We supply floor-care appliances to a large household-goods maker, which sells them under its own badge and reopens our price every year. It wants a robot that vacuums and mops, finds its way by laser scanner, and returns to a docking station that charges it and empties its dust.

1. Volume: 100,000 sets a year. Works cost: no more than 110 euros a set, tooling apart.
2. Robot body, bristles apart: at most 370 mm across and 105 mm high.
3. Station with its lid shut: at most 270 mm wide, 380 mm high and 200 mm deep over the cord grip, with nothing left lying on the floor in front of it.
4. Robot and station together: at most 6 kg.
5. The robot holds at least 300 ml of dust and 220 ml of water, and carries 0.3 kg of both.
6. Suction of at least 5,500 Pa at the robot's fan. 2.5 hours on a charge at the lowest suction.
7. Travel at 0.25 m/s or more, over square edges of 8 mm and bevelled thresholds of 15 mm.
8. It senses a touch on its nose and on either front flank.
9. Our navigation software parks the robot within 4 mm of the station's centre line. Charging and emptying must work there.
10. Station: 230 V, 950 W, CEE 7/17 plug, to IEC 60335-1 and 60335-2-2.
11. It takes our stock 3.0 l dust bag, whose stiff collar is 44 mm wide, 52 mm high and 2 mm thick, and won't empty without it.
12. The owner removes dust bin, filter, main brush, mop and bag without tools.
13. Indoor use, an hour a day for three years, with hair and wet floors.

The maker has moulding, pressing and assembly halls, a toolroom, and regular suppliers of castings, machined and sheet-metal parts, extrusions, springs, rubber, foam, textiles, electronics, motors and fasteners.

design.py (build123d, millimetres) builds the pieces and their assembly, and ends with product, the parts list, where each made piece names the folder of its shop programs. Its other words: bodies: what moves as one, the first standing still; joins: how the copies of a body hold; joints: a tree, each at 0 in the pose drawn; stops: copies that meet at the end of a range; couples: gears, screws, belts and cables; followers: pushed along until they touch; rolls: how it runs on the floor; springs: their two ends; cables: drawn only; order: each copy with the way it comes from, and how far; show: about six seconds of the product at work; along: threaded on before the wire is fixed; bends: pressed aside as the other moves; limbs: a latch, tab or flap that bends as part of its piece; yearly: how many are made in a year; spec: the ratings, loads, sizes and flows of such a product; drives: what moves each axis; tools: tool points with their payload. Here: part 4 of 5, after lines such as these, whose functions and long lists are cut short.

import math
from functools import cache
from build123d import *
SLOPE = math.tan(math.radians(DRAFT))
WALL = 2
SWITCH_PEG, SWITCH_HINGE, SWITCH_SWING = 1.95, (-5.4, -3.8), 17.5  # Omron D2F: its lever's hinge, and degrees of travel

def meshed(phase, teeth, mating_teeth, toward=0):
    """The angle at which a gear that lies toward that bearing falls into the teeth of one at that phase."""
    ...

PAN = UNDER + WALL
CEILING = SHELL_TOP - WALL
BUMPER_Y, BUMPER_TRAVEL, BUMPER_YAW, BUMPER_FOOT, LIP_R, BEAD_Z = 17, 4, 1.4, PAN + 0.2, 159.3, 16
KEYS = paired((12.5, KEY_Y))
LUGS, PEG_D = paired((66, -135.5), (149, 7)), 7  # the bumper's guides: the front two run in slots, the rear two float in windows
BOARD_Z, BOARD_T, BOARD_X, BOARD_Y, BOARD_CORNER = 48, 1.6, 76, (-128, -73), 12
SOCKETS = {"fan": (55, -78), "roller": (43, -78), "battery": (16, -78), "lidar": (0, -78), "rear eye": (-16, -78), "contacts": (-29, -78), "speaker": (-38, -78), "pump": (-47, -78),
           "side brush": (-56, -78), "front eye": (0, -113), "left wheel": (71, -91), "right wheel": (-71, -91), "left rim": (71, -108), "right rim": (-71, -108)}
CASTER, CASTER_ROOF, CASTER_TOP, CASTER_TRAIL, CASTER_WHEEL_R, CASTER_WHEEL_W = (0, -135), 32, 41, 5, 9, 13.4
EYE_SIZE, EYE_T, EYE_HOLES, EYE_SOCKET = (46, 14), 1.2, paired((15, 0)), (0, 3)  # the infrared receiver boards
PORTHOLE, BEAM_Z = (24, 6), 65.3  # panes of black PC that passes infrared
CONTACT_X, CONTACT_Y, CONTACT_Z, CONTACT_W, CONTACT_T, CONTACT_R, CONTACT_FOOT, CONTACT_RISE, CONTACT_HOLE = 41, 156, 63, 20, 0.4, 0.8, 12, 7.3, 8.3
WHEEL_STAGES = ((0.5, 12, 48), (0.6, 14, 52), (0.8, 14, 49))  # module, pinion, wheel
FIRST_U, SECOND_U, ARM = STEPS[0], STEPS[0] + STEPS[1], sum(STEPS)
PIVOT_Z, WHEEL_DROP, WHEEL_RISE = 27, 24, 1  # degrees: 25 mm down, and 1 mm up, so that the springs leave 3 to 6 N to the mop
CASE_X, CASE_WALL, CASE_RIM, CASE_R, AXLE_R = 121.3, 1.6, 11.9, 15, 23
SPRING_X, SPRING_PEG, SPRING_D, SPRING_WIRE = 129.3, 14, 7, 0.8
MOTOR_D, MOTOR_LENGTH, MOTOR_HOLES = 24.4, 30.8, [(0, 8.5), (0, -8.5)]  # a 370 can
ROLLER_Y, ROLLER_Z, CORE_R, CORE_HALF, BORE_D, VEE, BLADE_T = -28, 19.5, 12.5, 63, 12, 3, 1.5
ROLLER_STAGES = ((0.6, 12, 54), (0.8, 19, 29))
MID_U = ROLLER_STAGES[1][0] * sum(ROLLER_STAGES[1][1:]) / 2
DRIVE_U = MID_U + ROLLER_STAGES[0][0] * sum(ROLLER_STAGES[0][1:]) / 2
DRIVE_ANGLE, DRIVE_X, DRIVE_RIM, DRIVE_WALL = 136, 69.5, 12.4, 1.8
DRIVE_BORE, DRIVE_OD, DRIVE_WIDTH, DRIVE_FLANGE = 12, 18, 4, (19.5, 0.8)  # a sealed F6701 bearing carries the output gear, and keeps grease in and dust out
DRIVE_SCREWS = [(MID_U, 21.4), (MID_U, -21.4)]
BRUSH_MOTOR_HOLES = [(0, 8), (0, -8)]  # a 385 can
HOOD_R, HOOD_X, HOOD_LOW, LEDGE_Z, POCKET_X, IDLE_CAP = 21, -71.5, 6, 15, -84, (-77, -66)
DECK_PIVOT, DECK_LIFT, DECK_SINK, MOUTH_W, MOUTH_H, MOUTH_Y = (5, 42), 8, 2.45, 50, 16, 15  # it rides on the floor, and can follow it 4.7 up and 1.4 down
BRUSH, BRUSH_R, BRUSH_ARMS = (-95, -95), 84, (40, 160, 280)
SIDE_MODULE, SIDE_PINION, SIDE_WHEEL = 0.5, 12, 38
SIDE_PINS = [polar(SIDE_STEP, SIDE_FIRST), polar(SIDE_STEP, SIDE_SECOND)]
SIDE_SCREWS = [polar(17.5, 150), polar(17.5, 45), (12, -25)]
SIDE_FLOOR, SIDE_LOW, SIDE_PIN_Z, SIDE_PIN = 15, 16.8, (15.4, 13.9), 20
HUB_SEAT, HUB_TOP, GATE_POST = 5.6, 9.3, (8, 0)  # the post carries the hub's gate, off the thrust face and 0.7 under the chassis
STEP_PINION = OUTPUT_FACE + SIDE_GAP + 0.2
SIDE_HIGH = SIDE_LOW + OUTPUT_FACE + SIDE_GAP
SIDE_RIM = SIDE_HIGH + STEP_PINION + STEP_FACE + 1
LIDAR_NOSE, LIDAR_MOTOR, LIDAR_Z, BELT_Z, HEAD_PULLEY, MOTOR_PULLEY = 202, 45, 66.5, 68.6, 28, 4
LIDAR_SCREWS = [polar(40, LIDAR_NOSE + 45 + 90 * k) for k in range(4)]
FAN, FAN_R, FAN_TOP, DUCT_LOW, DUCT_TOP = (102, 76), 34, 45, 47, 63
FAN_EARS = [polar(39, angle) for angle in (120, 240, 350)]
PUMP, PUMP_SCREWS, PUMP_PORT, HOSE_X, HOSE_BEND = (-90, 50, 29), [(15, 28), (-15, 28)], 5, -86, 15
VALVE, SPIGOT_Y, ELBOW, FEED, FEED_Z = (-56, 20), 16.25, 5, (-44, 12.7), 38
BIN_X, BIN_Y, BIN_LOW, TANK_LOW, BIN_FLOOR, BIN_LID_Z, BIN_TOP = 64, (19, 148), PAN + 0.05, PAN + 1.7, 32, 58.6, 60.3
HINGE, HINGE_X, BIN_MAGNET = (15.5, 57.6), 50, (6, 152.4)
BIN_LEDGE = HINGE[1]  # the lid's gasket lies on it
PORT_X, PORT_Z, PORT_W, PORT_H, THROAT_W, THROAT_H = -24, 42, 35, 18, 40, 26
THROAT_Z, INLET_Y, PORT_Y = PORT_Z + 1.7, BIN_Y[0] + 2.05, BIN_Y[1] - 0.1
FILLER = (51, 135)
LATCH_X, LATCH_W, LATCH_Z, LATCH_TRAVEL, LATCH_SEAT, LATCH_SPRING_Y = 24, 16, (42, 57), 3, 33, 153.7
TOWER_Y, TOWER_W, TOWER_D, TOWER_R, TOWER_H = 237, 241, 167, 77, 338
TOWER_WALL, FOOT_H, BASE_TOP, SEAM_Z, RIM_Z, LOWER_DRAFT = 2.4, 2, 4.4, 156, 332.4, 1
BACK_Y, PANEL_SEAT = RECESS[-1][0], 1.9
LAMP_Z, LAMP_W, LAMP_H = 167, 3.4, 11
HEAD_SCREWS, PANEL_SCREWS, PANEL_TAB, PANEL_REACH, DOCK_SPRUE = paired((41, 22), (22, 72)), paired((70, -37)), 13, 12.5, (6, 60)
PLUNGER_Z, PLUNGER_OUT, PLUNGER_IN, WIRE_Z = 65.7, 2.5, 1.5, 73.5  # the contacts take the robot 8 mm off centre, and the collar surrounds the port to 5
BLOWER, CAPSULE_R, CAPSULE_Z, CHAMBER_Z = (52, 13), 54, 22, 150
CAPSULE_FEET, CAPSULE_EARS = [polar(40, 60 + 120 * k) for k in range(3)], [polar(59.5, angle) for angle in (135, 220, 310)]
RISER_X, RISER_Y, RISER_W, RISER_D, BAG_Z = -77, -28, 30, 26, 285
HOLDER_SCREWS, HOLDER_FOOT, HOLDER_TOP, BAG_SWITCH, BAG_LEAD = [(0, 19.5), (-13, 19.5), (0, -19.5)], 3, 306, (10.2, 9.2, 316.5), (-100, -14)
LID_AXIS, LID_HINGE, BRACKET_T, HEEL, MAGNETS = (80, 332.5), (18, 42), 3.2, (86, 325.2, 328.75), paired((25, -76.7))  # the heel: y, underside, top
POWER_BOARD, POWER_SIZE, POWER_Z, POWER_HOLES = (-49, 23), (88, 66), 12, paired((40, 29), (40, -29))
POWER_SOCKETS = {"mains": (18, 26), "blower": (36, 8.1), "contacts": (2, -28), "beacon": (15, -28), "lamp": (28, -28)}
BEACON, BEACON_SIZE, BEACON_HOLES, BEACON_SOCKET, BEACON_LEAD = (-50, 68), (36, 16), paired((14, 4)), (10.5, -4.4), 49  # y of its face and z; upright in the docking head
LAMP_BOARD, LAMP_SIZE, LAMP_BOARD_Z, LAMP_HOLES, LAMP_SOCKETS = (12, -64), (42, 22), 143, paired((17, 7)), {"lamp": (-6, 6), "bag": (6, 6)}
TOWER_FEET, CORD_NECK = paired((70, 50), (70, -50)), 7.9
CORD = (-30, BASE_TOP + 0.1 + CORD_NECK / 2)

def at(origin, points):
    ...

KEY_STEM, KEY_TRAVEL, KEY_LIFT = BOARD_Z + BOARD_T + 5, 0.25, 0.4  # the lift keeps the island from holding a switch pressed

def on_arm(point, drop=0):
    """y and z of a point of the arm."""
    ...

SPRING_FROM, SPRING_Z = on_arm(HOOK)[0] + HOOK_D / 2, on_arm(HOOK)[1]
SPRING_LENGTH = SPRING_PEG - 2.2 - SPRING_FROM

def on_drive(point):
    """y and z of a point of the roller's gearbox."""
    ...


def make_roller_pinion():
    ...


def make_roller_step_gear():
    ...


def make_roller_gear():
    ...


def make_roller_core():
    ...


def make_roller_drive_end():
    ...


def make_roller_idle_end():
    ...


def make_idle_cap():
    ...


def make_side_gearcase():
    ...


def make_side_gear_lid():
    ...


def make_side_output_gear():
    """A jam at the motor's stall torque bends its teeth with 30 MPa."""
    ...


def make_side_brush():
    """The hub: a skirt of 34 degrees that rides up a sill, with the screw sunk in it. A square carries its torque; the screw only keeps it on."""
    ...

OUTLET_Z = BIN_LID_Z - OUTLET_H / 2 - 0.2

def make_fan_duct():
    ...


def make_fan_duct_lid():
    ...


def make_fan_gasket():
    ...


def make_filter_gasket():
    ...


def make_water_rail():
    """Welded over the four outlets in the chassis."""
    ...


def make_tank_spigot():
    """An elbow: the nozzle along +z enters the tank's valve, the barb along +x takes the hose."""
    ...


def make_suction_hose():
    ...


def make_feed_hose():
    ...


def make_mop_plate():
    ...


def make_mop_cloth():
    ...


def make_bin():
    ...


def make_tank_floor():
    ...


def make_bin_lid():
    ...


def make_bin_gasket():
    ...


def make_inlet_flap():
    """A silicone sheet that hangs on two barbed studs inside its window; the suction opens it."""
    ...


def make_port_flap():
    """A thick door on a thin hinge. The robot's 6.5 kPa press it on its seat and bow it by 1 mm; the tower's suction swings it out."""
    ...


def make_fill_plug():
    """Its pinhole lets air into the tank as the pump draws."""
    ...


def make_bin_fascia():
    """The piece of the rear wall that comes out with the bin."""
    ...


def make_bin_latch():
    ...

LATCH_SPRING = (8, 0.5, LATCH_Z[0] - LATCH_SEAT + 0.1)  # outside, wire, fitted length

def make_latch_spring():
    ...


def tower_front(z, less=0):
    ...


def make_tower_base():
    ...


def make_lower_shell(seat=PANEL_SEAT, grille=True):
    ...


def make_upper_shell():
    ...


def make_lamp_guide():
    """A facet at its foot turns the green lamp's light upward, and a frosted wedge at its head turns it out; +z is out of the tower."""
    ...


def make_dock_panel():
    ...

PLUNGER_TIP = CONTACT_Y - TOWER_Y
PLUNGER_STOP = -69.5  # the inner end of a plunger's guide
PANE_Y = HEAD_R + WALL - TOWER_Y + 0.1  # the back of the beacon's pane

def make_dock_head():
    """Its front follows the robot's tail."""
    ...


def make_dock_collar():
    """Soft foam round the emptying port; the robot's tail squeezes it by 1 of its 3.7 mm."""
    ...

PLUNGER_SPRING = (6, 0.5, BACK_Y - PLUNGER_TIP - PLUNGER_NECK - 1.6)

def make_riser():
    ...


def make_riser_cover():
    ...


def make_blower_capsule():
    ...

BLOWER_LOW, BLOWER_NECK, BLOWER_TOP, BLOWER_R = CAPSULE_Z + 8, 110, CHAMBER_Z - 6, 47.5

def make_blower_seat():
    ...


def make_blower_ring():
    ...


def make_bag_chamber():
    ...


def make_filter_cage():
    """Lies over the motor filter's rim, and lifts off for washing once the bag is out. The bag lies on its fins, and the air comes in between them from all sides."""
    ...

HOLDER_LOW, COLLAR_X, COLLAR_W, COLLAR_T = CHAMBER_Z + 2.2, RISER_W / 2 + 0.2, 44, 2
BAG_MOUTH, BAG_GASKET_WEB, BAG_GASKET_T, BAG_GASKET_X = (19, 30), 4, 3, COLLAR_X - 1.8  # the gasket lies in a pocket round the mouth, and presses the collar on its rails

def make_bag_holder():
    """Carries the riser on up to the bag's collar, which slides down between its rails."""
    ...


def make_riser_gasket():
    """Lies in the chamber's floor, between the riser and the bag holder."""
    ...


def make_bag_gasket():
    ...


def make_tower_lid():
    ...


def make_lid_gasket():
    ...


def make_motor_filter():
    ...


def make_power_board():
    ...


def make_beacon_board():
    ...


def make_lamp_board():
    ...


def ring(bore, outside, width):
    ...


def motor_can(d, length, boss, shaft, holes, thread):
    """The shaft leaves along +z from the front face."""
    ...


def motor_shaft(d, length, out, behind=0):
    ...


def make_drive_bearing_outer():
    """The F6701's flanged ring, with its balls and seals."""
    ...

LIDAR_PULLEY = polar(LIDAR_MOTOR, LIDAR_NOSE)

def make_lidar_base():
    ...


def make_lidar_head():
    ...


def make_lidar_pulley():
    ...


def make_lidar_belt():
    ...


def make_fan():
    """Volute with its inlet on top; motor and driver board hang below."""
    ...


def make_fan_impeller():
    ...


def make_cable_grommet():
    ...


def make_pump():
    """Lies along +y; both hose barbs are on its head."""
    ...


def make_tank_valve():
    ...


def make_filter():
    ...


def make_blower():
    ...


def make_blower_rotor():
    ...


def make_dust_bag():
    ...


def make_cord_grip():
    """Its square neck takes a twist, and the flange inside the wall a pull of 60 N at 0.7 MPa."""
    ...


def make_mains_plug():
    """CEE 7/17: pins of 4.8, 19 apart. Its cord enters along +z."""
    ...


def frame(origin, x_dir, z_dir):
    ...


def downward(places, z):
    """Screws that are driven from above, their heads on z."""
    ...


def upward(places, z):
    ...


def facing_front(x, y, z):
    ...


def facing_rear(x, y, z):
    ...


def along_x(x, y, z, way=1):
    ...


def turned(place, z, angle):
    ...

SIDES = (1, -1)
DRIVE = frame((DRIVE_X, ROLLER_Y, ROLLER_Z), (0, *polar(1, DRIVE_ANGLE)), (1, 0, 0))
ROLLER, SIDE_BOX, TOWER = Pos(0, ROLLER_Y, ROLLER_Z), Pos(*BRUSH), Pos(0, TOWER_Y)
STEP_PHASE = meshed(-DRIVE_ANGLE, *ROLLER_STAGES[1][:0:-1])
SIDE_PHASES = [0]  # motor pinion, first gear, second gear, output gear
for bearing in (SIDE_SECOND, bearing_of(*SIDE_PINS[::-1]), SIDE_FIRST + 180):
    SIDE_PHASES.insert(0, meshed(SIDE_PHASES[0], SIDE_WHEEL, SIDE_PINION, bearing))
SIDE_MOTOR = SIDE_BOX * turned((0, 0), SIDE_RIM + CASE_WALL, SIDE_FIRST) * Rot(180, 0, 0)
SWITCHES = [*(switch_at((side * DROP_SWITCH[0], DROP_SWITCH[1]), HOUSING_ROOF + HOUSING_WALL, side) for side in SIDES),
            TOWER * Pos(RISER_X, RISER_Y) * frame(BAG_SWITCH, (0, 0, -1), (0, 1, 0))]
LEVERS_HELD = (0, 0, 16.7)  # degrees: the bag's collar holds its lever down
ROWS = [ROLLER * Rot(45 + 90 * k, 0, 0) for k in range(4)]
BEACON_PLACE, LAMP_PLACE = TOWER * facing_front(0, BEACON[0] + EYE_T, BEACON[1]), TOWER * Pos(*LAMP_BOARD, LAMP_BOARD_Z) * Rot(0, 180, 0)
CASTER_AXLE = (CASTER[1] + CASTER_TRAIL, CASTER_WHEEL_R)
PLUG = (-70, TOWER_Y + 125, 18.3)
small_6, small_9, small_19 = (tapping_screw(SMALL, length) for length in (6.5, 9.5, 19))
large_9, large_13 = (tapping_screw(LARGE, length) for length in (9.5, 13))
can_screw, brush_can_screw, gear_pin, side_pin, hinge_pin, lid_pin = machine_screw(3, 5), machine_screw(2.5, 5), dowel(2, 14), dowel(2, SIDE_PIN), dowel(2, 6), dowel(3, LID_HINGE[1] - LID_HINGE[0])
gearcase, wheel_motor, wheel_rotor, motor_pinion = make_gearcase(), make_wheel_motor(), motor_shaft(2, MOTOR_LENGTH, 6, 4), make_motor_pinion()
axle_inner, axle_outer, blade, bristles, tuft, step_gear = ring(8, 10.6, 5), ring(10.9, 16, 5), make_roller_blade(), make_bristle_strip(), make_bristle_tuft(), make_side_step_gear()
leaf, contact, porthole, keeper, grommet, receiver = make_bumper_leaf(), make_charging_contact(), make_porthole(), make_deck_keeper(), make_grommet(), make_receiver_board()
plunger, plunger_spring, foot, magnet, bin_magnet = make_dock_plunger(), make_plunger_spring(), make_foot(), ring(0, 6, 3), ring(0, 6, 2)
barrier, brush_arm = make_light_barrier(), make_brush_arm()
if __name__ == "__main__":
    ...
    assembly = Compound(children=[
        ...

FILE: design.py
        *[DRIVE * place * small_19 for place in downward(DRIVE_SCREWS, DRIVE_RIM + CASE_WALL)],  # Roller gearcase screw
        DRIVE * Pos(DRIVE_U, 0) * motor_can(27.7, 38, 10, 2.3, BRUSH_MOTOR_HOLES, 2.5),  # Roller motor-1
        DRIVE * Pos(DRIVE_U, 0) * motor_shaft(2.3, 38, 12.2),  # Roller rotor-1
        *[DRIVE * place * brush_can_screw for place in downward(at((DRIVE_U, 0), BRUSH_MOTOR_HOLES), DRIVE_WALL)],  # Roller motor screw
        DRIVE * turned((DRIVE_U, 0), 7.6, meshed(STEP_PHASE, *ROLLER_STAGES[0][:0:-1])) * make_roller_pinion(),  # Roller pinion-1
        DRIVE * Pos(MID_U, 0) * gear_pin,  # Gear pin-5
        DRIVE * turned((MID_U, 0), 2, STEP_PHASE) * make_roller_step_gear(),  # Roller step gear-1
        DRIVE * Rot(0, 0, -DRIVE_ANGLE) * make_roller_gear(),  # Roller gear-1
        DRIVE * Pos(0, 0, DRIVE_WALL - DRIVE_WIDTH) * ring(DRIVE_BORE, DRIVE_BORE + 1.8, DRIVE_WIDTH),  # Drive bearing inner-1
        DRIVE * Pos(0, 0, DRIVE_WALL - DRIVE_WIDTH) * make_drive_bearing_outer(),  # Drive bearing outer-1
        ROWS[0] * make_roller_core(),  # Roller core-1
        ROLLER * along_x(CORE_HALF, 0, 0) * make_roller_drive_end(),  # Roller drive end-1
        ROLLER * along_x(-CORE_HALF, 0, 0, -1) * make_roller_idle_end(),  # Roller idle end-1
        *[row * blade for row in ROWS[1::2]],  # Roller blade
        *[row * bristles for row in ROWS[::2]],  # Bristle strip
        ROLLER * along_x(IDLE_CAP[1], 0, 0, -1) * make_idle_cap(),  # Idle cap-1
        ROLLER * along_x(IDLE_CAP[1] - 1, 0, 0, -1) * ring(4, 5.6, 4),  # Idle bearing inner-1
        ROLLER * along_x(IDLE_CAP[1] - 1, 0, 0, -1) * ring(5.9, 9, 4),  # Idle bearing outer-1
        # side brush
        SIDE_BOX * make_side_gearcase(),  # Side gearcase-1

        SIDE_BOX * Pos(0, 0, SIDE_RIM) * make_side_gear_lid(),  # Side gear lid-1
        *[SIDE_BOX * place * large_13 for place in downward(SIDE_SCREWS, SIDE_RIM + CASE_WALL)],  # Side gearcase screw
        SIDE_MOTOR * motor_can(MOTOR_D, MOTOR_LENGTH, 6.4, 2, MOTOR_HOLES, 3),  # Side motor-1
        SIDE_MOTOR * motor_shaft(2, MOTOR_LENGTH, 5.8),  # Side rotor-1
        *[SIDE_MOTOR * place * can_screw for place in downward(MOTOR_HOLES, CASE_WALL)],  # Motor screw
        SIDE_BOX * turned((0, 0), SIDE_HIGH + STEP_PINION - 0.2, SIDE_PHASES[0]) * motor_pinion,  # Motor pinion-3
        *[SIDE_BOX * Pos(*place, z) * side_pin for place, z in zip(SIDE_PINS, SIDE_PIN_Z)],  # Side gear pin
        *[SIDE_BOX * turned(place, z, phase) * step_gear for place, z, phase in zip(SIDE_PINS, (SIDE_HIGH, SIDE_LOW), SIDE_PHASES[1:])],  # Side step gear
        SIDE_BOX * make_side_output_gear(),  # Side output gear-1
        SIDE_BOX * make_side_brush(),  # Side brush-1
        *[SIDE_BOX * Rot(0, 0, angle) * brush_arm for angle in BRUSH_ARMS],  # Brush arm
        *[SIDE_BOX * Rot(0, 0, angle) * tuft for angle in BRUSH_ARMS],  # Bristle tuft
        SIDE_BOX * Pos(0, 0, HUB_SEAT - 1.6) * Rot(180, 0, 0) * small_9,  # Side brush screw-1
        # lidar, fan and water
        Pos() * make_lidar_base(),  # Lidar base-1
        Pos() * make_lidar_head(),  # Lidar head-1
        Pos(*LIDAR_PULLEY) * make_lidar_pulley(),  # Lidar pulley-1
        Pos() * make_lidar_belt(),  # Lidar belt-1
        *[place * small_6 for place in upward(LIDAR_SCREWS, LIDAR_Z - WALL)],  # Lidar screw
        Pos(*FAN) * make_fan(),  # Fan-1
        Pos(*FAN) * make_fan_impeller(),  # Fan impeller-1
        *[Pos(*place, DUCT_LOW - 8) * grommet for place in at(FAN, FAN_EARS)],  # Fan grommet
        Pos(*FAN, FAN_TOP - 0.5) * make_fan_gasket(),  # Fan gasket-1
        Pos(*FAN) * make_fan_duct(),  # Fan duct-1
        Pos(*FAN, DUCT_TOP - WALL) * make_fan_duct_lid(),  # Fan duct lid-1
        *[place * small_9 for place in downward(at(FAN, FAN_EARS), DUCT_LOW + WALL)],  # Fan screw
        along_x(BIN_X + 3.7, FAN[1], OUTLET_Z, -1) * make_filter_gasket(),  # Filter gasket-1
        Pos(*PUMP) * make_pump(),  # Pump-1
        *[place * large_9 for place in downward(at(PUMP, PUMP_SCREWS), PUMP[2] + 1)],  # Pump screw
        facing_rear(VALVE[0], SPIGOT_Y, VALVE[1]) * make_tank_spigot(),  # Tank spigot-1
        Pos() * make_suction_hose(),  # Suction hose-1
        Pos() * make_feed_hose(),  # Feed hose-1
        Pos(0, FEED[1], PAN) * make_water_rail(),  # Water rail-1
        Pos() * make_mop_plate(),  # Mop plate-1
        Pos() * make_mop_cloth(),  # Mop cloth-1
        # bin and tank
        Pos() * make_bin(),  # Bin-1
        Pos() * make_tank_floor(),  # Tank floor-1
        Pos() * make_bin_fascia(),  # Bin fascia-1
        Pos(LATCH_X, 0) * make_bin_latch(),  # Bin latch-1
        Pos(LATCH_X, LATCH_SPRING_Y, LATCH_SEAT) * make_latch_spring(),  # Latch spring-1
        Pos() * make_bin_lid(),  # Bin lid-1
        *[along_x(side * (HINGE_X - 3), *HINGE, side) * hinge_pin for side in SIDES],  # Bin lid pin
        Pos(0, 0, BIN_LID_Z - 1.5) * make_bin_gasket(),  # Bin gasket-1
        *[Pos(*BIN_MAGNET, z) * bin_magnet for z in (BIN_LEDGE - 2, BIN_LEDGE + 0.1)],  # Bin magnet
        Pos() * make_filter(),  # Filter-1
        facing_front(0, INLET_Y, PORT_Z) * make_inlet_flap(),  # Inlet flap-1
        facing_front(PORT_X, PORT_Y, PORT_Z) * make_port_flap(),  # Port flap-1
        Pos(*FILLER, BIN_LEDGE) * make_fill_plug(),  # Fill plug-1
        facing_rear(VALVE[0], BIN_Y[0] + 0.4, VALVE[1]) * make_tank_valve(),  # Tank valve-1
        # tower
        TOWER * make_tower_base(),  # Tower base-1
        *[TOWER * Pos(*place, FOOT_H) * foot for place in TOWER_FEET],  # Foot
        TOWER * make_lower_shell(),  # Lower shell-1
        TOWER * make_upper_shell(),  # Upper shell-1
        TOWER * frame((0, tower_front(LAMP_Z, TOWER_WALL + 0.03), LAMP_Z), (1, 0, 0), (0, -1, -SLOPE)) * make_lamp_guide(),  # Lamp guide-1
        TOWER * make_dock_panel(),  # Dock panel-1
        *[TOWER * place * large_9 for place in downward(PANEL_SCREWS, PANEL_TAB + WALL)],  # Dock panel screw
        TOWER * make_dock_head(),  # Dock head-1
        *[TOWER * facing_rear(x, BACK_Y + 1.8, z) * large_9 for x, z in HEAD_SCREWS],  # Dock head screw
        TOWER * make_dock_collar(),  # Dock collar-1
        TOWER * facing_front(0, PANE_Y, BEAM_Z) * porthole,  # Porthole-3
        BEACON_PLACE * make_beacon_board(),  # Beacon board-1
        *[BEACON_PLACE * place * small_6 for place in upward(BEACON_HOLES, 0)],  # Beacon screw
        *[TOWER * facing_rear(side * CONTACT_X, PLUNGER_TIP, PLUNGER_Z) * plunger for side in SIDES],  # Dock plunger
        *[TOWER * facing_front(side * CONTACT_X, BACK_Y, PLUNGER_Z) * plunger_spring for side in SIDES],  # Plunger spring
        TOWER * make_riser(),  # Riser-1
        TOWER * make_riser_cover(),  # Riser cover-1
        TOWER * Pos(*POWER_BOARD, POWER_Z) * make_power_board(),  # Power board-1
        *[TOWER * place * large_9 for place in downward(at(POWER_BOARD, POWER_HOLES), POWER_Z + BOARD_T)],  # Power board screw
        TOWER * facing_rear(CORD[0], -tower_front(CORD[1]), CORD[1]) * make_cord_grip(),  # Cord grip-1
        frame(PLUG, (0, 1, 0), (-1, 0, 0)) * make_mains_plug(),  # Mains plug-1
        TOWER * Pos(*BLOWER) * make_blower_capsule(),  # Blower capsule-1
        *[TOWER * place * large_9 for place in downward(at(BLOWER, CAPSULE_FEET), CAPSULE_Z + WALL)],  # Capsule screw
        TOWER * Pos(*BLOWER, CAPSULE_Z + WALL) * make_blower_seat(),  # Blower seat-1
        TOWER * Pos(*BLOWER, BLOWER_TOP) * make_blower_ring(),  # Blower ring-1
        TOWER * Pos(*BLOWER, BLOWER_LOW + 16) * ring(87, 2 * CAPSULE_R - 5, 58),  # Capsule liner-1
        TOWER * Pos(*BLOWER) * make_blower(),  # Blower-1
        TOWER * Pos(*BLOWER) * make_blower_rotor(),  # Blower rotor-1
        TOWER * make_bag_chamber(),  # Bag chamber-1
        *[TOWER * place * large_9 for place in downward(at(BLOWER, CAPSULE_EARS), HOLDER_LOW)],  # Chamber screw
        TOWER * Pos(*BLOWER, HOLDER_LOW) * make_motor_filter(),  # Motor filter-1
        TOWER * Pos(*BLOWER, HOLDER_LOW) * make_filter_cage(),  # Filter cage-1
        LAMP_PLACE * make_lamp_board(),  # Lamp board-1
        *[LAMP_PLACE * place * small_6 for place in downward(LAMP_HOLES, EYE_T)],  # Lamp screw
        TOWER * Pos(RISER_X, RISER_Y) * make_bag_holder(),  # Bag holder-1
        *[TOWER * place * large_9 for place in downward(at((RISER_X, RISER_Y), HOLDER_SCREWS), HOLDER_LOW + HOLDER_FOOT)],  # Holder screw
        TOWER * Pos(RISER_X, RISER_Y, HOLDER_LOW - 3) * make_riser_gasket(),  # Riser gasket-1
        TOWER * along_x(RISER_X + BAG_GASKET_X, RISER_Y, BAG_Z) * make_bag_gasket(),  # Bag gasket-1
        TOWER * Pos(*BAG_LEAD, CHAMBER_Z) * make_cable_grommet(),  # Cable grommet-1
        TOWER * make_dust_bag(),  # Dust bag-1
        TOWER * make_tower_lid(),  # Tower lid-1
        TOWER * Pos(0, 0, TOWER_H - WALL - 5) * make_lid_gasket(),  # Lid gasket-1
        *[TOWER * along_x(side * LID_HINGE[0], *LID_AXIS, side) * lid_pin for side in SIDES],  # Tower lid pin
        *[TOWER * Pos(*place, z) * magnet for z in (RIM_Z - 3, RIM_Z + 0.1) for place in MAGNETS],  # Magnet
    ])


# ================================================================ product
BLACK, GLOSS, CHARCOAL, INNER = "#232325 plastic", "#0c0c0e plastic", "#2e2b2b plastic", "#1b1b1d plastic"
GEAR_WHITE, POM = "#eeeade plastic", "acetal (POM)"


def made(material, finish, *names, **words):
    return {name: {"folder": name.lower().replace(" ", "_"), "material": material, "finish": finish, **words} for name in names}


def standard(size, *names):
    return {name: {"bought": size} for name in names}


def unit(label, material, finish, grams, **words):
    return {"bought": label, "material": material, "finish": finish, "grams": grams, **words}


def tapped(holes, d, pitch):
    return [{"male": False, "d": d, "pitch": pitch, "from": [x, y, 0], "to": [x, y, -4]} for x, y in holes]


WHEEL_MOTOR = "DC motor 370, 14.4 V 5200 rpm, 6 mN m rated, 25 mN m and 1.3 A at stall, with Hall encoder and knurled shaft"
ROLLER_MOTOR = "DC motor 385, 14.4 V 9500 rpm, 10 mN m rated, 55 mN m and 4 A at stall, with knurled shaft"
SIDE_BRUSH_MOTOR = "DC motor 370, 14.4 V 5800 rpm, 2 mN m rated, 12 mN m and 0.7 A at stall, with knurled shaft"
DRIVE_BEARING = "flanged ball bearing F6701-2RS, 12 x 18 x 4, sealed and greased"
LIDAR = "360 degree triangulation lidar unit, 5 V 0.4 A, with motor and belt"
FAN_UNIT = "brushless motor with driver and centrifugal fan, 14.4 V 42 W 35000 rpm 6500 Pa"
BLOWER_UNIT = "universal motor blower, 230 V 950 W 30000 rpm, class II, with thermal cut-out and thermal fuse"
MICROSWITCH, TACT = "hinge lever microswitch D2F, 30 V 0.1 A", "tact switch 6 x 6 x 5, 1.6 N, 0.25 travel"

PIECES = {
    **made("ABS", INNER, "Chassis", "Battery cover", "Left wheel housing", "Right wheel housing", "Gearcase", "Wheel hub", "Brush guard", "Roller core", "Roller drive end", "Roller idle end",
           "Fan duct", "Fan duct lid", "Water rail", "Tank spigot", "Mop plate"),
    **made("PP", INNER, "Bumper strip"),
    **made("ABS V0", INNER, "Riser", "Riser cover", "Bag chamber", "Bag holder"),
    **made("ABS", BLACK, "Top shell", "Bin fascia"),
    **made("PC-ABS", BLACK, "Bumper"),
    **made("PC-ABS", "#303033 plastic", "Front panel", "Rear panel"),
    **made("ABS", GLOSS, "Turret cap"),
    **made("ABS V0", GLOSS, "Dock head"),
    **made("PC", GLOSS, "Front window", "Porthole", "Key island"),
    **made("PC V0", GLOSS, "Dock panel"),
    **made("PC", "#55565a plastic", "Key"),
    **made("PC", "#58e07c plastic", "Lamp guide"),
    **made("ABS V0", CHARCOAL, "Tower base", "Lower shell", "Upper shell", "Tower lid"),
    **made("PP V0", INNER, "Blower capsule", "Filter cage"),
    **made("ABS", "clear", "Bin", "Tank floor", "Bin lid"),
    **made("PA6-GF30", INNER, "Brush deck", "Roller gearcase", "Roller gear lid", "Side gearcase", "Side gear lid", "Left gear lid", "Right gear lid"),
    **made(POM, GEAR_WHITE, "First gear", "Axle gear", "Roller step gear", "Side step gear"),
    **made("PA6", GEAR_WHITE, "Motor pinion", "Second gear", "Roller pinion", "Roller gear", "Side output gear"),
    **made(POM, INNER, "Caster fork", "Idle cap", "Bin latch"),
    **made("PA6", INNER, "Caster wheel", "Side brush"),
    **made("TPE", "black rubber", "Tyre"),
    **made("TPE", "black rubber", "Brush arm", flexible=True),
    **made("silicone", "grey rubber", "Inlet flap", "Port flap", "Fill plug"),
    **made("rubber EPDM", "black rubber", "Blower seat", "Blower ring"),
    **made("TPE", "grey rubber", "Roller blade", flexible=True),
    **made("rubber EPDM", "grey rubber", "Guard lip"),
    **made("foam", "black foam", "Mouth gasket", "Fan gasket", "Filter gasket", "Bin gasket", "Dock collar", "Riser gasket", "Bag gasket", "Lid gasket", "Motor filter"),
    **made("fabric", "grey fabric", "Mop cloth"),
    **made("aluminium 5052-H32", "dark grey anodised aluminium", "Turret disc"),
    **made("stainless spring steel 301", "stainless steel", "Bumper leaf", flexible=True),
    **made("stainless steel 304", "stainless steel", "Wheel spring", "Latch spring", "Plunger spring", "Caster stem"),
    **made("galvanised steel DX51D", "zinc steel", "Deck keeper"),
    **made("phosphor bronze", "nickel", "Charging contact"),
    **made("brass C260", "nickel", "Dock plunger"),
    **made("FR4", "green", "Main board", "Receiver board", "Power board", "Beacon board", "Lamp board"),
    **standard("TAPPING 2.2x6.5", "Turret screw", "Leaf screw", "Receiver screw", "Cover screw", "Contact screw", "Gearcase screw", "Lidar screw", "Beacon screw", "Lamp screw"),
    **standard("TAPPING 2.2x9.5", "Strip screw", "Side brush screw", "Fan screw"),
    **standard("TAPPING 2.2x19", "Roller gearcase screw"),
    **standard("TAPPING 2.9x9.5", "Shell screw", "Board screw", "Housing screw", "Wheel screw", "Keeper screw", "Pump screw", "Dock panel screw", "Dock head screw", "Power board screw",
               "Capsule screw", "Chamber screw", "Holder screw"),
    **standard("TAPPING 2.9x13", "Side gearcase screw"),
    **standard("ISO7045 M3x5", "Motor screw"), **standard("ISO7045 M2.5x5", "Roller motor screw"),  # with a patch of thread lock
    **standard("ISO2338 2x14", "Gear pin"), **standard("ISO2338 2x20", "Side gear pin"),  # each is shut in between its gearcase and lid
    **standard("BEARING 688", "Axle bearing inner", "Axle bearing outer"), **standard("BEARING 684", "Idle bearing inner", "Idle bearing outer"),
    **standard("DIN6799 4", "Caster clip"), **standard("MAGNET 6x3", "Magnet"), **standard("MAGNET 6x2", "Bin magnet"), **standard("FOOT 12x2", "Foot"),
    # knurls stand 0.1 proud where a pin or shaft is pressed in; they are drawn plain
    "Bin lid pin": unit("knurled pin 2 x 6, knurled over half its length", "stainless steel 304", "stainless steel", 0.15),
    "Tower lid pin": unit("knurled pin 3 x 24, knurled in the middle", "stainless steel 304", "stainless steel", 1.3),
    "Caster pin": unit("knurled pin 3 x 18, knurled at one end", "stainless steel 304", "stainless steel", 1),
    "Wheel motor": unit(WHEEL_MOTOR, "steel", "zinc steel", 56, threads=tapped(MOTOR_HOLES, 3, 0.5)),
    "Wheel rotor": unit(WHEEL_MOTOR, "steel", "steel", 2),
    "Roller motor": unit(ROLLER_MOTOR, "steel", "zinc steel", 78, threads=tapped(BRUSH_MOTOR_HOLES, 2.5, 0.45)),
    "Roller rotor": unit(ROLLER_MOTOR, "steel", "steel", 1.6),
    "Drive bearing inner": unit(DRIVE_BEARING, "bearing steel 100Cr6", "steel", 1.1),
    "Drive bearing outer": unit(DRIVE_BEARING, "bearing steel 100Cr6", "steel", 2.3),
    "Side motor": unit(SIDE_BRUSH_MOTOR, "steel", "zinc steel", 49, threads=tapped(MOTOR_HOLES, 3, 0.5)),
    "Side rotor": unit(SIDE_BRUSH_MOTOR, "steel", "steel", 0.9),
    "Lidar base": unit(LIDAR, "PC", INNER, 100),
    "Lidar head": unit(LIDAR, "PC", GLOSS, 60),
    "Lidar pulley": unit(LIDAR, POM, GEAR_WHITE, 0.5),
    "Lidar belt": unit(LIDAR, "rubber", "black rubber", 1),
    "Fan": unit(FAN_UNIT, "PBT-GF30", "#d8d8d4 plastic", 110),
    "Fan impeller": unit(FAN_UNIT, "PBT-GF30", INNER, 35),
    "Blower": unit(BLOWER_UNIT, "steel", "zinc steel", 680),
    "Blower rotor": unit(BLOWER_UNIT, "steel", "aluminium", 320),
    "Battery": unit("lithium-ion pack 4S1P 18650, 14.4 V 2600 mAh, with protection board, fuse, thermistor and blade terminals", "PVC", "#1f6fd0 plastic", 200),
    "Battery socket": unit("snap-in blade socket, 3 ways, 30 V 10 A", "PA6", "black plastic", 1.5),
    "Pump": unit("diaphragm water pump 5 V 0.2 A, 1 to 4 ml/min when pulsed", "PP", GEAR_WHITE, 42),
    "Speaker": unit("speaker 28 mm, 8 ohm 1 W", "steel", "black plastic", 7),
    "Microswitch": unit(MICROSWITCH, "PBT-GF30", "black plastic", 0.5),
    "Switch lever": unit(MICROSWITCH, "stainless spring steel 301", "stainless steel", 0.1),
    "Key switch": unit(TACT, "PA6", "black plastic", 0.2),
    "Key switch stem": unit(TACT, "PA6", "black plastic", 0.05),
    "Cliff sensor": unit("infrared reflex sensor module, 3.3 V 20 mA, range 90 mm", "PC", GLOSS, 2),
    "Wall sensor": unit("infrared reflex sensor module, 3.3 V 20 mA, range 60 mm", "PC", GLOSS, 2),
    "Light barrier": unit("slotted light barrier module, 5 mm gap, 3.3 V 15 mA", "PBT-GF30", "black plastic", 1),
    "Fan grommet": unit("anti-vibration grommet 4.8 x 8.8 x 8", "rubber", "black rubber", 0.4),
    "Cable grommet": unit("sealing grommet for a 5 mm hole in a 2.2 mm panel", "rubber", "black rubber", 0.1),
    "Suction hose": unit("silicone hose 3 x 4.8, 60 long", "silicone", "white rubber", 1, tube=4.8),
    "Feed hose": unit("silicone hose 3 x 4.8, 88 long", "silicone", "white rubber", 1, tube=4.8),
    "Tank valve": unit("silicone cross-slit check valve 7 mm", "silicone", "grey rubber", 0.2),
    "Filter": unit("pleated HEPA filter 67 x 45 x 8 in a foam frame", "foam", "white fabric", 7),
    "Bristle strip": unit("nylon strip brush 125 x 13, on a flat foot 10.4 x 1.5", "PA6", "black plastic", 2.8, flexible=True),
    "Bristle tuft": unit("nylon bristle bundle, 50 long, fused at its root", "PA6", "black plastic", 0.3, flexible=True),
    "Dust bag": unit("nonwoven dust bag 3.0 l with closing collar", "fabric", "white fabric", 28),
    "Capsule liner": unit("acoustic foam sleeve 103 x 87 x 58, flame retardant", "foam", "grey foam", 6),
    "Cord grip": unit("square-necked strain relief, moulded on the 5.7 mm cord", "PVC", "black plastic", 2),
    "Mains plug": unit("moulded plug CEE 7/17, 250 V 16 A, with 1.2 m of H05VV-F 2 x 0.75", "PVC", "black plastic", 110),
}


def copies(name, *numbers):
    return [f"{name}-{k}" for k in numbers]


def first(*names):
    return [f"{name}-1" for name in names]


def every(name, count):
    return copies(name, *range(1, count + 1))


def hinge(name, on, at, axis, **words):
    return {"name": name, "type": "hinge", "on": on, "moves": name, "at": list(at), "axis": list(axis), **words}


def slide(name, on, at, axis, travel, **words):
    return {"name": name, "type": "slide", "on": on, "moves": name, "at": list(at), "axis": list(axis), "range": list(travel), **words}


def geared(follows, drive, ratio, follower, driver):
    return {"follows": follows, "drive": drive, "ratio": ratio, "between": [follower, driver]}


def joined(how, host, *guests):
    return [[guest, host, how] for guest in guests]


def put(names, way, travel=30, **words):
    return {"put": [names] if isinstance(names, str) else names, "from": list(way), "travel": travel, **words}


def start(name):
    return {"put": [name]}


def group(name, *steps):
    return {"group": name, "steps": list(steps)}


X, Y, Z, MINUS_X, MINUS_Y, MINUS_Z = (1, 0, 0), (0, 1, 0), (0, 0, 1), (-1, 0, 0), (0, -1, 0), (0, 0, -1)
HANDS = (("left", 1, 1), ("right", 2, -1))  # name, copy, side

BODIES = {"chassis": first("Chassis")}
JOINTS, COUPLES, JOINS, STOPS, SPRINGS, BENDS, DRIVES, WHEEL_STEPS = [], [], [], [], [], [], [], []
for hand, k, side in HANDS:
    this = lambda name: f"{name}-{k}"
    lid, housing = f"{hand.title()} gear lid-1", f"{hand.title()} wheel housing-1"
    arm, wheel, second, early, rotor = (f"{hand} {name}" for name in ("arm", "wheel", "second gear", "first gear", "rotor"))
    pins, can_screws, case_screws = copies("Gear pin", 2 * k - 1, 2 * k), copies("Motor screw", 2 * k - 1, 2 * k), copies("Gearcase screw", *range(4 * k - 3, 4 * k + 1))
    BODIES |= {arm: [this("Gearcase"), lid, this("Wheel motor"), this("Axle bearing outer"), *pins, *can_screws, *case_screws],
               wheel: [this(name) for name in ("Axle gear", "Axle bearing inner", "Wheel hub", "Tyre", "Wheel screw")],
               second: [this("Second gear")], early: [this("First gear")], rotor: [this("Wheel rotor"), this("Motor pinion")]}
    on_axis = lambda u: (side * (CASE_X + 5), *on_arm((u, 0)))
    JOINTS += [hinge(arm, "chassis", on_axis(0), MINUS_X, range=[-WHEEL_RISE, WHEEL_DROP], lifted=True), hinge(wheel, arm, on_axis(ARM), X),
               hinge(second, arm, on_axis(SECOND_U), X), hinge(early, arm, on_axis(FIRST_U), X), hinge(rotor, arm, on_axis(0), X)]
    ratios = [-teeth / driving for _, driving, teeth in WHEEL_STAGES]
    COUPLES += [geared(second, wheel, ratios[2], this("Second gear"), this("Axle gear")), geared(early, second, ratios[1], this("First gear"), this("Second gear")),
                geared(rotor, early, ratios[0], this("Motor pinion"), this("First gear"))]
    JOINS += [*joined("press", this("Gearcase"), *pins, this("Axle bearing outer")), *joined("press", this("Wheel rotor"), this("Motor pinion")),
              *joined("press", this("Axle gear"), this("Axle bearing inner")),
              *joined("overmould", this("Wheel hub"), this("Tyre")), *joined("glue", housing, f"Microswitch-{k}")]
    STOPS += [{"joint": arm, "at": -WHEEL_RISE, "between": [this("Gearcase"), housing]}, {"joint": arm, "at": WHEEL_DROP, "between": [lid, housing]}]
    SPRINGS += [{"copy": this("Wheel spring"), "from": [arm, [side * SPRING_X, SPRING_FROM, SPRING_Z]], "to": ["chassis", [side * SPRING_X, SPRING_FROM + SPRING_LENGTH, SPRING_Z]]}]
    BENDS += [[this("Bumper leaf"), "Bumper-1"]]
    # 6 and 25 mN m through 52 to 1 at 78 %
    DRIVES += [{"joint": wheel, "by": [this("Wheel motor"), this("Wheel rotor")], "rated": 0.24, "peak": 1.0, "speed": 500}]
    out, inward = (side, 0, 0), (-side, 0, 0)
    WHEEL_STEPS += [
        group(wheel, start(this("Wheel hub")), {"put": [this("Tyre")], "in_place": "poured"}),  # injected round the hub in a second mould
        group(arm, start(this("Gearcase")), put([this("Axle bearing inner"), this("Axle bearing outer")], out), put(pins, out), put([this("Wheel motor"), this("Wheel rotor")], inward, 45),
              *(put(names, out) for names in (can_screws, this("Motor pinion"), this("First gear"), this("Axle gear"), this("Second gear"), lid, case_screws)),
              put(f"@{wheel}", inward), put(this("Wheel screw"), inward)),
        put(f"@{arm}", Z, 80), put(housing, Z, 70), put(copies("Housing screw", k, k + 2, k + 4), Z, 60), put([f"Microswitch-{k}", f"Switch lever-{k}"], Z), put(this("Wheel spring"), Z)]

ROLLER_STRIPS = [*every("Roller blade", 2), *every("Bristle strip", 2)]
BODIES |= {
    "swivel": first("Caster fork", "Caster stem", "Caster clip", "Caster pin"),
    "caster": first("Caster wheel"),
    "deck": [*first("Brush deck", "Brush guard", "Guard lip", "Mouth gasket", "Roller gearcase", "Roller gear lid", "Roller motor", "Drive bearing outer", "Idle cap", "Idle bearing outer"),
             *every("Roller gearcase screw", 2), *every("Roller motor screw", 2), "Gear pin-5"],
    "roller": [*first("Roller core", "Roller drive end", "Roller idle end", "Roller gear", "Drive bearing inner", "Idle bearing inner"), *ROLLER_STRIPS],
    "roller step gear": first("Roller step gear"),
    "roller rotor": first("Roller rotor", "Roller pinion"),
    "side brush": [*first("Side output gear", "Side brush", "Side brush screw"), *every("Brush arm", 3), *every("Bristle tuft", 3)],
    "side second gear": ["Side step gear-2"],
    "side first gear": ["Side step gear-1"],
    "side rotor": ["Side rotor-1", "Motor pinion-3"],
    "lidar": first("Lidar head"),
    "lidar rotor": first("Lidar pulley"),
    "fan": first("Fan impeller"),
    "bumper": [*first("Bumper", "Bumper strip", "Front window"), "Porthole-2", *every("Strip screw", 4)],
    "start key": ["Key-1", "Key switch stem-1"],
    "home key": ["Key-2", "Key switch stem-2"],
    "bin": [*first("Bin", "Tank floor", "Bin fascia", "Latch spring", "Inlet flap", "Port flap", "Fill plug", "Tank valve", "Bin magnet"), *every("Bin lid pin", 2)],
    "latch": first("Bin latch"),
    "bin lid": [*first("Bin lid", "Bin gasket", "Filter"), "Bin magnet-2"],
    "undock": [*first("Tower base", "Lower shell", "Upper shell", "Lamp guide", "Dock panel", "Dock head", "Dock collar", "Riser", "Riser cover", "Power board", "Cord grip", "Mains plug", "Blower capsule",
                      "Blower seat", "Blower ring", "Capsule liner", "Blower", "Bag chamber", "Motor filter", "Filter cage", "Beacon board", "Lamp board", "Bag holder", "Riser gasket", "Bag gasket", "Cable grommet"),
               *every("Magnet", 2), *every("Foot", 4), *every("Dock panel screw", 2), *every("Dock head screw", 4), *every("Plunger spring", 2), *every("Power board screw", 4), *every("Capsule screw", 3),
               *every("Chamber screw", 3), *every("Beacon screw", 2), *every("Lamp screw", 2), *every("Holder screw", 3), "Microswitch-3", "Porthole-3"],
    "left plunger": ["Dock plunger-1"],
    "right plunger": ["Dock plunger-2"],
    "blower": first("Blower rotor"),
    "bag": first("Dust bag"),
    "tower lid": [*first("Tower lid", "Lid gasket"), *every("Tower lid pin", 2), *copies("Magnet", 3, 4)],
}
AWAY, BIN_OUT, BIN_LID_OPEN, TOWER_LID_OPEN, SIDE_RATIO = 400, 290, 164, 95, -SIDE_WHEEL / SIDE_PINION
JOINTS += [
    hinge("swivel", "chassis", (*CASTER, CASTER_ROOF + 4), Z),
    hinge("caster", "swivel", (0, *CASTER_AXLE), X),
    hinge("deck", "chassis", (0, *DECK_PIVOT), MINUS_X, range=[-DECK_SINK, DECK_LIFT], lifted=True),
    hinge("roller", "deck", (0, ROLLER_Y, ROLLER_Z), X),
    hinge("roller step gear", "deck", (DRIVE_X + 6, *on_drive((MID_U, 0))), X),
    hinge("roller rotor", "deck", (DRIVE_X - 10, *on_drive((DRIVE_U, 0))), X),
    hinge("side brush", "chassis", (*BRUSH, SIDE_FLOOR), Z),
    hinge("side second gear", "chassis", (*at(BRUSH, SIDE_PINS)[1], SIDE_HIGH), Z),
    hinge("side first gear", "chassis", (*at(BRUSH, SIDE_PINS)[0], SIDE_HIGH + 3), Z),
    hinge("side rotor", "chassis", (*BRUSH, SIDE_RIM + 10), Z),
    hinge("lidar", "chassis", (0, 0, BELT_Z), Z),
    hinge("lidar rotor", "chassis", (*LIDAR_PULLEY, LIDAR_Z - 5), Z),
    hinge("fan", "chassis", (*FAN, FAN_TOP - 20), Z),
    # a blow on a flank swings it about the far front peg: the near lug moves 3.2 to 3.6 mm, the far one up to 0.4
    {"name": "bumper", "type": "turn-slide", "on": "chassis", "moves": "bumper", "at": [0, LUGS[0][1], PAN], "axis": list(Y), "about": list(Z),
     "range": {"slide": [0, BUMPER_TRAVEL], "turn": [-BUMPER_YAW, BUMPER_YAW]}, "after": {"bumper.slide": BUMPER_TRAVEL / 2}},
    *(slide(name, "chassis", (*place, CEILING), MINUS_Z, (0, KEY_TRAVEL), holds_by=[f"Key switch stem-{k}", f"Key switch-{k}"]) for name, place, k in zip(("start key", "home key"), KEYS, (1, 2))),
    slide("bin", "chassis", (0, 80, BIN_FLOOR), Y, (0, BIN_OUT), comes_out=True, after={"undock": AWAY, "latch": LATCH_TRAVEL}),
    slide("latch", "bin", (LATCH_X, LATCH_SPRING_Y, 50), MINUS_Z, (0, LATCH_TRAVEL)),
    hinge("bin lid", "bin", (0, *HINGE), X, range=[0, BIN_LID_OPEN], after={"undock": AWAY, "latch": LATCH_TRAVEL, "bin": BIN_OUT}, holds_by="hand"),  # magnets keep it shut, and it lies open on its stop
    # nothing joins the two: the tower stands on the floor and the robot drives off. This slide is the gap between them
    slide("undock", "chassis", (0, TOWER_Y, 0), Y, (0, AWAY), loose=True),
    *(slide(f"{hand} plunger", "undock", (side * CONTACT_X, TOWER_Y + PLUNGER_STOP - 3, PLUNGER_Z), Y, (-PLUNGER_OUT, PLUNGER_IN)) for hand, _, side in HANDS),
    hinge("blower", "undock", (BLOWER[0], TOWER_Y + BLOWER[1], BLOWER_LOW + 12), Z),
    hinge("tower lid", "undock", (0, TOWER_Y + LID_AXIS[0], LID_AXIS[1]), MINUS_X, range=[0, TOWER_LID_OPEN], holds_by="hand"),  # magnets keep it shut, and it stands open past centre
    slide("bag", "undock", (RISER_X + COLLAR_X + 1, TOWER_Y + RISER_Y, BAG_Z), Z, (0, 180), comes_out=True, after={"tower lid": TOWER_LID_OPEN}, holds_by="hand"),  # its collar rests at the foot of the rails
]
FOLLOWERS = [{"joint": f"{hand} plunger", "between": [f"Dock plunger-{k}", f"Charging contact-{k}"], "toward": -1} for hand, k, _ in HANDS]
# the spring in each microswitch keeps its lever against what presses it
SWITCHED = (("left drop switch", "chassis", "Left gear lid-1"),
            ("right drop switch", "chassis", "Right gear lid-1"), ("bag switch", "undock", "Dust bag-1"))
for k, ((name, body, presser), place, held) in enumerate(zip(SWITCHED, SWITCHES, LEVERS_HELD), 1):
    pivot = Plane(place * Pos(*SWITCH_HINGE, 2.9))
    BODIES[name] = [f"Switch lever-{k}"]
    JOINTS += [hinge(name, body, pivot.origin, pivot.z_dir, range=[-held, SWITCH_SWING - held])]
    FOLLOWERS += [{"joint": name, "between": [f"Switch lever-{k}", presser], "toward": -1}]
COUPLES += [
    geared("roller step gear", "roller", -ROLLER_STAGES[1][2] / ROLLER_STAGES[1][1], "Roller step gear-1", "Roller gear-1"),
    geared("roller rotor", "roller step gear", -ROLLER_STAGES[0][2] / ROLLER_STAGES[0][1], "Roller pinion-1", "Roller step gear-1"),
    geared("side second gear", "side brush", SIDE_RATIO, "Side step gear-2", "Side output gear-1"),
    geared("side first gear", "side second gear", SIDE_RATIO, "Side step gear-1", "Side step gear-2"),
    geared("side rotor", "side first gear", SIDE_RATIO, "Motor pinion-3", "Side step gear-1"),
    {"follows": "lidar rotor", "drive": "lidar", "between": first("Lidar pulley", "Lidar head"), "belt": "Lidar belt-1"},
]
DRIVES += [
    {"joint": "roller", "by": first("Roller motor", "Roller rotor"), "rated": 0.058, "peak": 0.32, "speed": 7800},
    {"joint": "side brush", "by": first("Side motor", "Side rotor"), "rated": 0.045, "peak": 0.27, "speed": 1050},
    {"joint": "lidar", "by": first("Lidar base", "Lidar pulley"), "rated": 0.004, "peak": 0.012, "speed": 2000},
    {"joint": "fan", "by": first("Fan", "Fan impeller"), "rated": 0.008, "peak": 0.0125, "speed": 210000},
    {"joint": "blower", "by": first("Blower", "Blower rotor"), "rated": 0.18, "peak": 0.5, "speed": 180000},
]
JOINS += [
    *joined("glue", "Chassis-1", *every("Cliff sensor", 4), *every("Light barrier", 2), *first("Wall sensor", "Speaker")),  # hot melt, which peels off for a change
    *joined("weld", "Chassis-1", *first("Water rail", "Tank spigot")),
    *joined("snap", "Chassis-1", *first("Mop plate", "Battery socket")),
    *joined("glue", "Mop plate-1", "Mop cloth-1"),  # the cloth clings by hook-and-loop tape and peels off for washing
    *joined("glue", "Top shell-1", *first("Front panel", "Rear panel", "Key island", "Porthole")),
    *joined("glue", "Turret cap-1", "Turret disc-1"),
    *joined("glue", "Bumper-1", "Front window-1", "Porthole-2"),
    *joined("solder", "Main board-1", *every("Key switch", 2)),
    *joined("press", "Caster fork-1", *first("Caster stem", "Caster pin")),
    *joined("snap", "Caster stem-1", "Caster clip-1"),
    *joined("snap", "Brush deck-1", "Brush guard-1"),
    *joined("glue", "Brush deck-1", "Mouth gasket-1"),
    *joined("snap", "Brush guard-1", "Guard lip-1"),
    *joined("press", "Roller gearcase-1", "Gear pin-5", "Drive bearing outer-1"),
    *joined("press", "Roller gear-1", "Drive bearing inner-1"),
    *joined("press", "Roller rotor-1", "Roller pinion-1"),
    *joined("weld", "Roller core-1", *first("Roller drive end", "Roller idle end")),
    *joined("press", "Idle cap-1", "Idle bearing outer-1"),
    *joined("press", "Roller idle end-1", "Idle bearing inner-1"),
    *joined("press", "Side gearcase-1", *every("Side gear pin", 2)),
    *joined("press", "Side rotor-1", "Motor pinion-3"),
    *joined("overmould", "Side brush-1", *every("Brush arm", 3)),
    *([f"Brush arm-{k}", f"Bristle tuft-{k}", "overmould"] for k in (1, 2, 3)),
    *joined("snap", "Fan-1", *every("Fan grommet", 3)),
    *joined("press", "Chassis-1", *every("Fan grommet", 3)),
    *joined("weld", "Fan duct-1", "Fan duct lid-1"),
    *joined("glue", "Fan duct-1", *first("Fan gasket", "Filter gasket")),
    *joined("press", "Pump-1", *first("Suction hose", "Feed hose")),
    *joined("press", "Tank spigot-1", "Suction hose-1"),
    *joined("press", "Water rail-1", "Feed hose-1"),
    *joined("weld", "Bin-1", *first("Tank floor", "Bin fascia")),
    *joined("snap", "Bin-1", *first("Inlet flap", "Port flap", "Tank valve")),
    *joined("press", "Bin-1", "Fill plug-1", *every("Bin lid pin", 2)),
    *joined("glue", "Bin-1", "Bin magnet-1"),
    *joined("glue", "Bin lid-1", "Bin gasket-1", "Bin magnet-2"),
    *joined("press", "Bin lid-1", "Filter-1"),
    *joined("glue", "Tower base-1", *every("Foot", 4)),
    *joined("glue", "Upper shell-1", "Lamp guide-1"),
    *joined("glue", "Dock head-1", "Dock collar-1", "Porthole-3"),

    *joined("weld", "Riser-1", "Riser cover-1"),
    *joined("press", "Blower capsule-1", *first("Capsule liner", "Blower seat", "Blower ring")),
    *joined("press", "Blower-1", *first("Blower seat", "Blower ring")),
    *joined("press", "Bag chamber-1", "Motor filter-1"),
    *joined("rests", "Bag chamber-1", "Filter cage-1"),
    *joined("glue", "Bag chamber-1", *every("Magnet", 2)),
    *joined("snap", "Bag chamber-1", "Cable grommet-1"),
    *joined("glue", "Bag holder-1", "Microswitch-3", "Riser gasket-1", "Bag gasket-1"),
    *joined("glue", "Tower lid-1", "Lid gasket-1", *copies("Magnet", 3, 4)),
    *joined("press", "Tower lid-1", *every("Tower lid pin", 2)),
]
STOPS += [
    {"joint": "deck", "at": -DECK_SINK, "between": first("Brush deck", "Chassis")},
    {"joint": "deck", "at": DECK_LIFT, "between": first("Roller gearcase", "Top shell")},
    {"joint": "bumper.slide", "at": 0, "between": first("Bumper strip", "Chassis")},
    {"joint": "bumper.slide", "at": BUMPER_TRAVEL, "between": first("Bumper", "Chassis")},
    *({"joint": "latch", "at": end, "between": first("Bin latch", "Bin fascia")} for end in (0, LATCH_TRAVEL)),
    {"joint": "bin lid", "at": BIN_LID_OPEN, "between": first("Bin lid", "Bin")},
    {"joint": "tower lid", "at": TOWER_LID_OPEN, "between": first("Tower lid", "Bag chamber")},
]
SPRINGS += [
    {"copy": "Latch spring-1", "from": ["bin", [LATCH_X, LATCH_SPRING_Y, LATCH_SEAT]], "to": ["latch", [LATCH_X, LATCH_SPRING_Y, LATCH_SEAT + LATCH_SPRING[2]]]},
    *({"copy": f"Plunger spring-{k}", "from": ["undock", [side * CONTACT_X, TOWER_Y + BACK_Y, PLUNGER_Z]],
       "to": [f"{hand} plunger", [side * CONTACT_X, TOWER_Y + BACK_Y - PLUNGER_SPRING[2], PLUNGER_Z]]} for hand, k, side in HANDS),
]

# the teeth, pins and journals of all four gearboxes get a grease for plastics before their lids go on
ORDER = [
    start("Chassis-1"),
    *WHEEL_STEPS,
    group("caster", start("Caster fork-1"), put("Caster stem-1", Z), put("Caster wheel-1", MINUS_Z), put("Caster pin-1", X, 35)),
    put("@caster", MINUS_Z, 45), put("Caster clip-1", MINUS_X, 10),
    put([*every("Cliff sensor", 4), "Wall sensor-1", "Speaker-1"], Z), put("Battery socket-1", MINUS_Z, 40),
    put(every("Light barrier", 2), Z),
    put(every("Bumper leaf", 2), Z), put(every("Leaf screw", 2), Z),
    group("side motor", {"put": first("Side motor", "Side rotor")}, put("Side gear lid-1", MINUS_Z), put(copies("Motor screw", 5, 6), MINUS_Z), put("Motor pinion-3", MINUS_Z)),
    group("side drive", start("Side gearcase-1"), put(every("Side gear pin", 2), Z), put("Side output gear-1", Z), put("Side step gear-2", Z), put("Side step gear-1", Z), put("@side motor", Z)),
    put("@side drive", Z, 40), put(every("Side gearcase screw", 3), Z, 45),
    put("Water rail-1", Z, 50), put("Tank spigot-1", Z), put("Pump-1", Z), put(every("Pump screw", 2), Z),
    {"put": first("Suction hose", "Feed hose"), "in_place": "threaded"},  # bent by hand and pushed on at both ends
    group("roller motor", {"put": first("Roller motor", "Roller rotor")}, put("Roller pinion-1", X)),
    group("roller gearcase", start("Roller gearcase-1"), put(first("Drive bearing inner", "Drive bearing outer"), X), put("Roller gear-1", X), put("Gear pin-5", X)),
    group("deck", start("Brush deck-1"), put("Mouth gasket-1", Y), put("@roller gearcase", X), put("@roller motor", MINUS_X, 20), put(every("Roller motor screw", 2), X),
          put("Roller step gear-1", X), put("Roller gear lid-1", X), put(every("Roller gearcase screw", 2), X)),
    put("@deck", Z, 70), put(every("Deck keeper", 2), Z), put(every("Keeper screw", 4), Z),
    group("fan", {"put": first("Fan", "Fan impeller")}, put(every("Fan grommet", 3), Z)),
    put("@fan", Z, 50),
    group("fan duct", start("Fan duct-1"), put("Fan duct lid-1", Z), put("Fan gasket-1", MINUS_Z), put("Filter gasket-1", MINUS_X)),
    put("@fan duct", Z), put(every("Fan screw", 3), Z),
    group("main board", start("Main board-1"), *(put([f"Key switch-{k}", f"Key switch stem-{k}"], Z) for k in (1, 2))),
    put("@main board", Z), put(every("Board screw", 4), Z),
    group("bumper", start("Bumper-1"), put("Front window-1", Y), put("Porthole-2", MINUS_X)),
    put("@bumper", Z, 70), put("Bumper strip-1", MINUS_Z), put(every("Strip screw", 4), MINUS_Z),
    group("fascia", start("Bin fascia-1"), put("Bin latch-1", MINUS_Y), put("Latch spring-1", MINUS_Y)),
    group("bin lid", start("Bin lid-1"), put(["Bin gasket-1", "Bin magnet-2", "Filter-1"], MINUS_Z)),
    group("bin", start("Bin-1"), put("Tank valve-1", MINUS_Y, 10), put("Tank floor-1", MINUS_Z), put("Bin magnet-1", Z), put("Inlet flap-1", Y, 10), put("Port flap-1", Y), put("@fascia", Y),
          put("@bin lid", Z), put("Bin lid pin-1", X), put("Bin lid pin-2", MINUS_X), put("Fill plug-1", Z)),
    put("@bin", Y, 160),
    group("lidar", {"put": first("Lidar base", "Lidar pulley")}, put("Lidar head-1", Z), {"put": ["Lidar belt-1"], "in_place": "wound"}),  # the lidar is bought whole, its belt stretched on
    group("top", start("Top shell-1"), put("Turret cap-1", Z), put("Turret disc-1", Z), put(every("Turret screw", 3), MINUS_Z), put("@lidar", MINUS_Z, 45), put(every("Lidar screw", 4), MINUS_Z),
          put(every("Receiver board", 2), MINUS_Z), put(every("Receiver screw", 4), MINUS_Z), put(every("Charging contact", 2), MINUS_Z), put(every("Contact screw", 2), MINUS_Z), put("Porthole-1", Y)),
    put("@top", Z, 70), put(every("Shell screw", 8), MINUS_Z, 65),
    put(every("Key", 2), Z), put("Key island-1", Z), put(first("Front panel", "Rear panel"), Z),
    put("Battery-1", MINUS_Z), put("Battery cover-1", MINUS_Z), put(every("Cover screw", 4), MINUS_Z),
    group("idle cap", start("Idle cap-1"), put(first("Idle bearing inner", "Idle bearing outer"), X)),
    group("roller", start("Roller core-1"), put("Roller drive end-1", X), put(ROLLER_STRIPS, MINUS_X, 130), put("Roller idle end-1", MINUS_X), put("@idle cap", MINUS_X)),
    {"put": ["@roller"], "path": [[-5.9, 0, 0], [0, 0, -45]]},
    group("guard", start("Brush guard-1"), put("Guard lip-1", MINUS_Z, 10)),
    put("@guard", MINUS_Z),
    group("side brush", {"put": ["Side brush-1", *every("Bristle tuft", 3)]}, put(every("Brush arm", 3), MINUS_Z, 10)),  # the arms are injected round hub and tufts
    put("@side brush", MINUS_Z), put("Side brush screw-1", MINUS_Z),
    group("mop", start("Mop plate-1"), put("Mop cloth-1", MINUS_Z)),
    put("@mop", MINUS_Z),
    group("dock", start("Dock head-1"), put(["Dock collar-1", "Porthole-3"], MINUS_Y), put("Beacon board-1", Y), put(every("Beacon screw", 2), Y),
          put(every("Dock plunger", 2), Y, 40), put(every("Plunger spring", 2), Y, 40), put("Dock panel-1", Y, 50), put(every("Dock head screw", 4), Y)),
    group("riser", start("Riser-1"), put("Riser cover-1", Y)),
    group("blower", {"put": first("Blower", "Blower rotor")}, put("Blower seat-1", MINUS_Z), put("Blower ring-1", Z)),
    group("tower lid", start("Tower lid-1"), put(["Lid gasket-1", *copies("Magnet", 3, 4)], MINUS_Z)),
    group("bag holder", start("Bag holder-1"), put("Riser gasket-1", MINUS_Z), put("Bag gasket-1", X), put(["Microswitch-3", "Switch lever-3"], Y, 10)),
    group("chamber", start("Bag chamber-1"), put(every("Magnet", 2), Z), put("Cable grommet-1", MINUS_Z), put("Lamp board-1", MINUS_Z), put(every("Lamp screw", 2), MINUS_Z),
          put("@bag holder", Z, 190), put(every("Holder screw", 3), Z, 190), put("Motor filter-1", Z, 190), put("Filter cage-1", Z, 190)),
    # held 100 mm over the lower shell, the upper half shows its lamp board, and takes its one plug there
    group("upper half", start("Upper shell-1"), put("Lamp guide-1", Y, 10), put("@chamber", Z, 200)),
    group("tower", start("Tower base-1"), put(every("Foot", 4), MINUS_Z), put("Power board-1", Z), put(every("Power board screw", 4), Z), put(first("Cord grip", "Mains plug"), Z), put("Lower shell-1", Z, 40),
          put("@dock", MINUS_Y, 60), put(every("Dock panel screw", 2), Z, 150), {"put": ["@riser"], "path": [[0, 8, 0], [0, 0, 140]]}, put("Blower capsule-1", Z, 150), put(every("Capsule screw", 3), Z, 150),
          put("Capsule liner-1", Z, 120), put("@blower", Z, 150), put("@upper half", Z, 100), put(every("Chamber screw", 3), Z, 190), put("Dust bag-1", Z, 180),
          put("@tower lid", Z), put("Tower lid pin-1", X, 60), put("Tower lid pin-2", MINUS_X, 60)),
    put("@tower", Y, 60),
]


def lead(d, colour, *way, on="chassis", to=None):
    """A lead along straight runs, with bends of a little over three diameters' radius. Its last run may lie on another body."""
    way = [Vector(point) + Vector(0, TOWER_Y * (on == "undock"), 0) for point in way]
    runs = [(b - a).normalized() for a, b in zip(way, way[1:])]
    stations = [(way[0], runs[0])]
    for corner, before, after in zip(way[1:], runs, runs[1:]):
        cut = 3.1 * d * math.tan(math.radians(before.get_angle(after)) / 2)
        stations += [(corner - before * cut, before), (corner + after * cut, after)]
    stations = [*(stations[:-2] if to else stations), (way[-1], runs[-1])]
    through = [[on, [round(v, 1) for v in point], [round(v, 3) for v in run]] for point, run in stations]
    through[-1][0] = to or on
    return {"d": d, "finish": f"{colour} plastic", "through": through}


def wires(d, colours, pins, *way, **bodies):
    """Single cores that run side by side. pins: the pitch of a socket that lies along x, or each core's place in one that lies along y."""
    colours, way, cores = colours.split(), [Vector(point) for point in way], []
    for k, colour in enumerate(colours):
        place, last = k - (len(colours) - 1) / 2, (way[-1] - way[-2]).normalized()
        aside, pin = Vector(1, 1, 1) * 0.72 * d * place, Vector(0, pins[k]) if isinstance(pins, tuple) else Vector(pins * place, 0)
        cores.append(lead(d, colour, way[0] + pin, way[1] + pin + Vector(0, 0, aside.Z), *(point + aside for point in way[2:-1]), way[-1] + aside - last * aside.dot(last), **bodies))
    return cores


def plugged(socket, z, shift=(0, 0)):
    """Rises from a socket of the main board to that height."""
    return [(*at(SOCKETS[socket], [shift])[0], height) for height in (BOARD_Z + BOARD_T, z)]


def powered(socket, z, shift=(0, 0)):
    """The same on the tower's power board."""
    return [(*at(at(POWER_BOARD, [POWER_SOCKETS[socket]])[0], [shift])[0], height) for height in (POWER_Z + BOARD_T, z)]
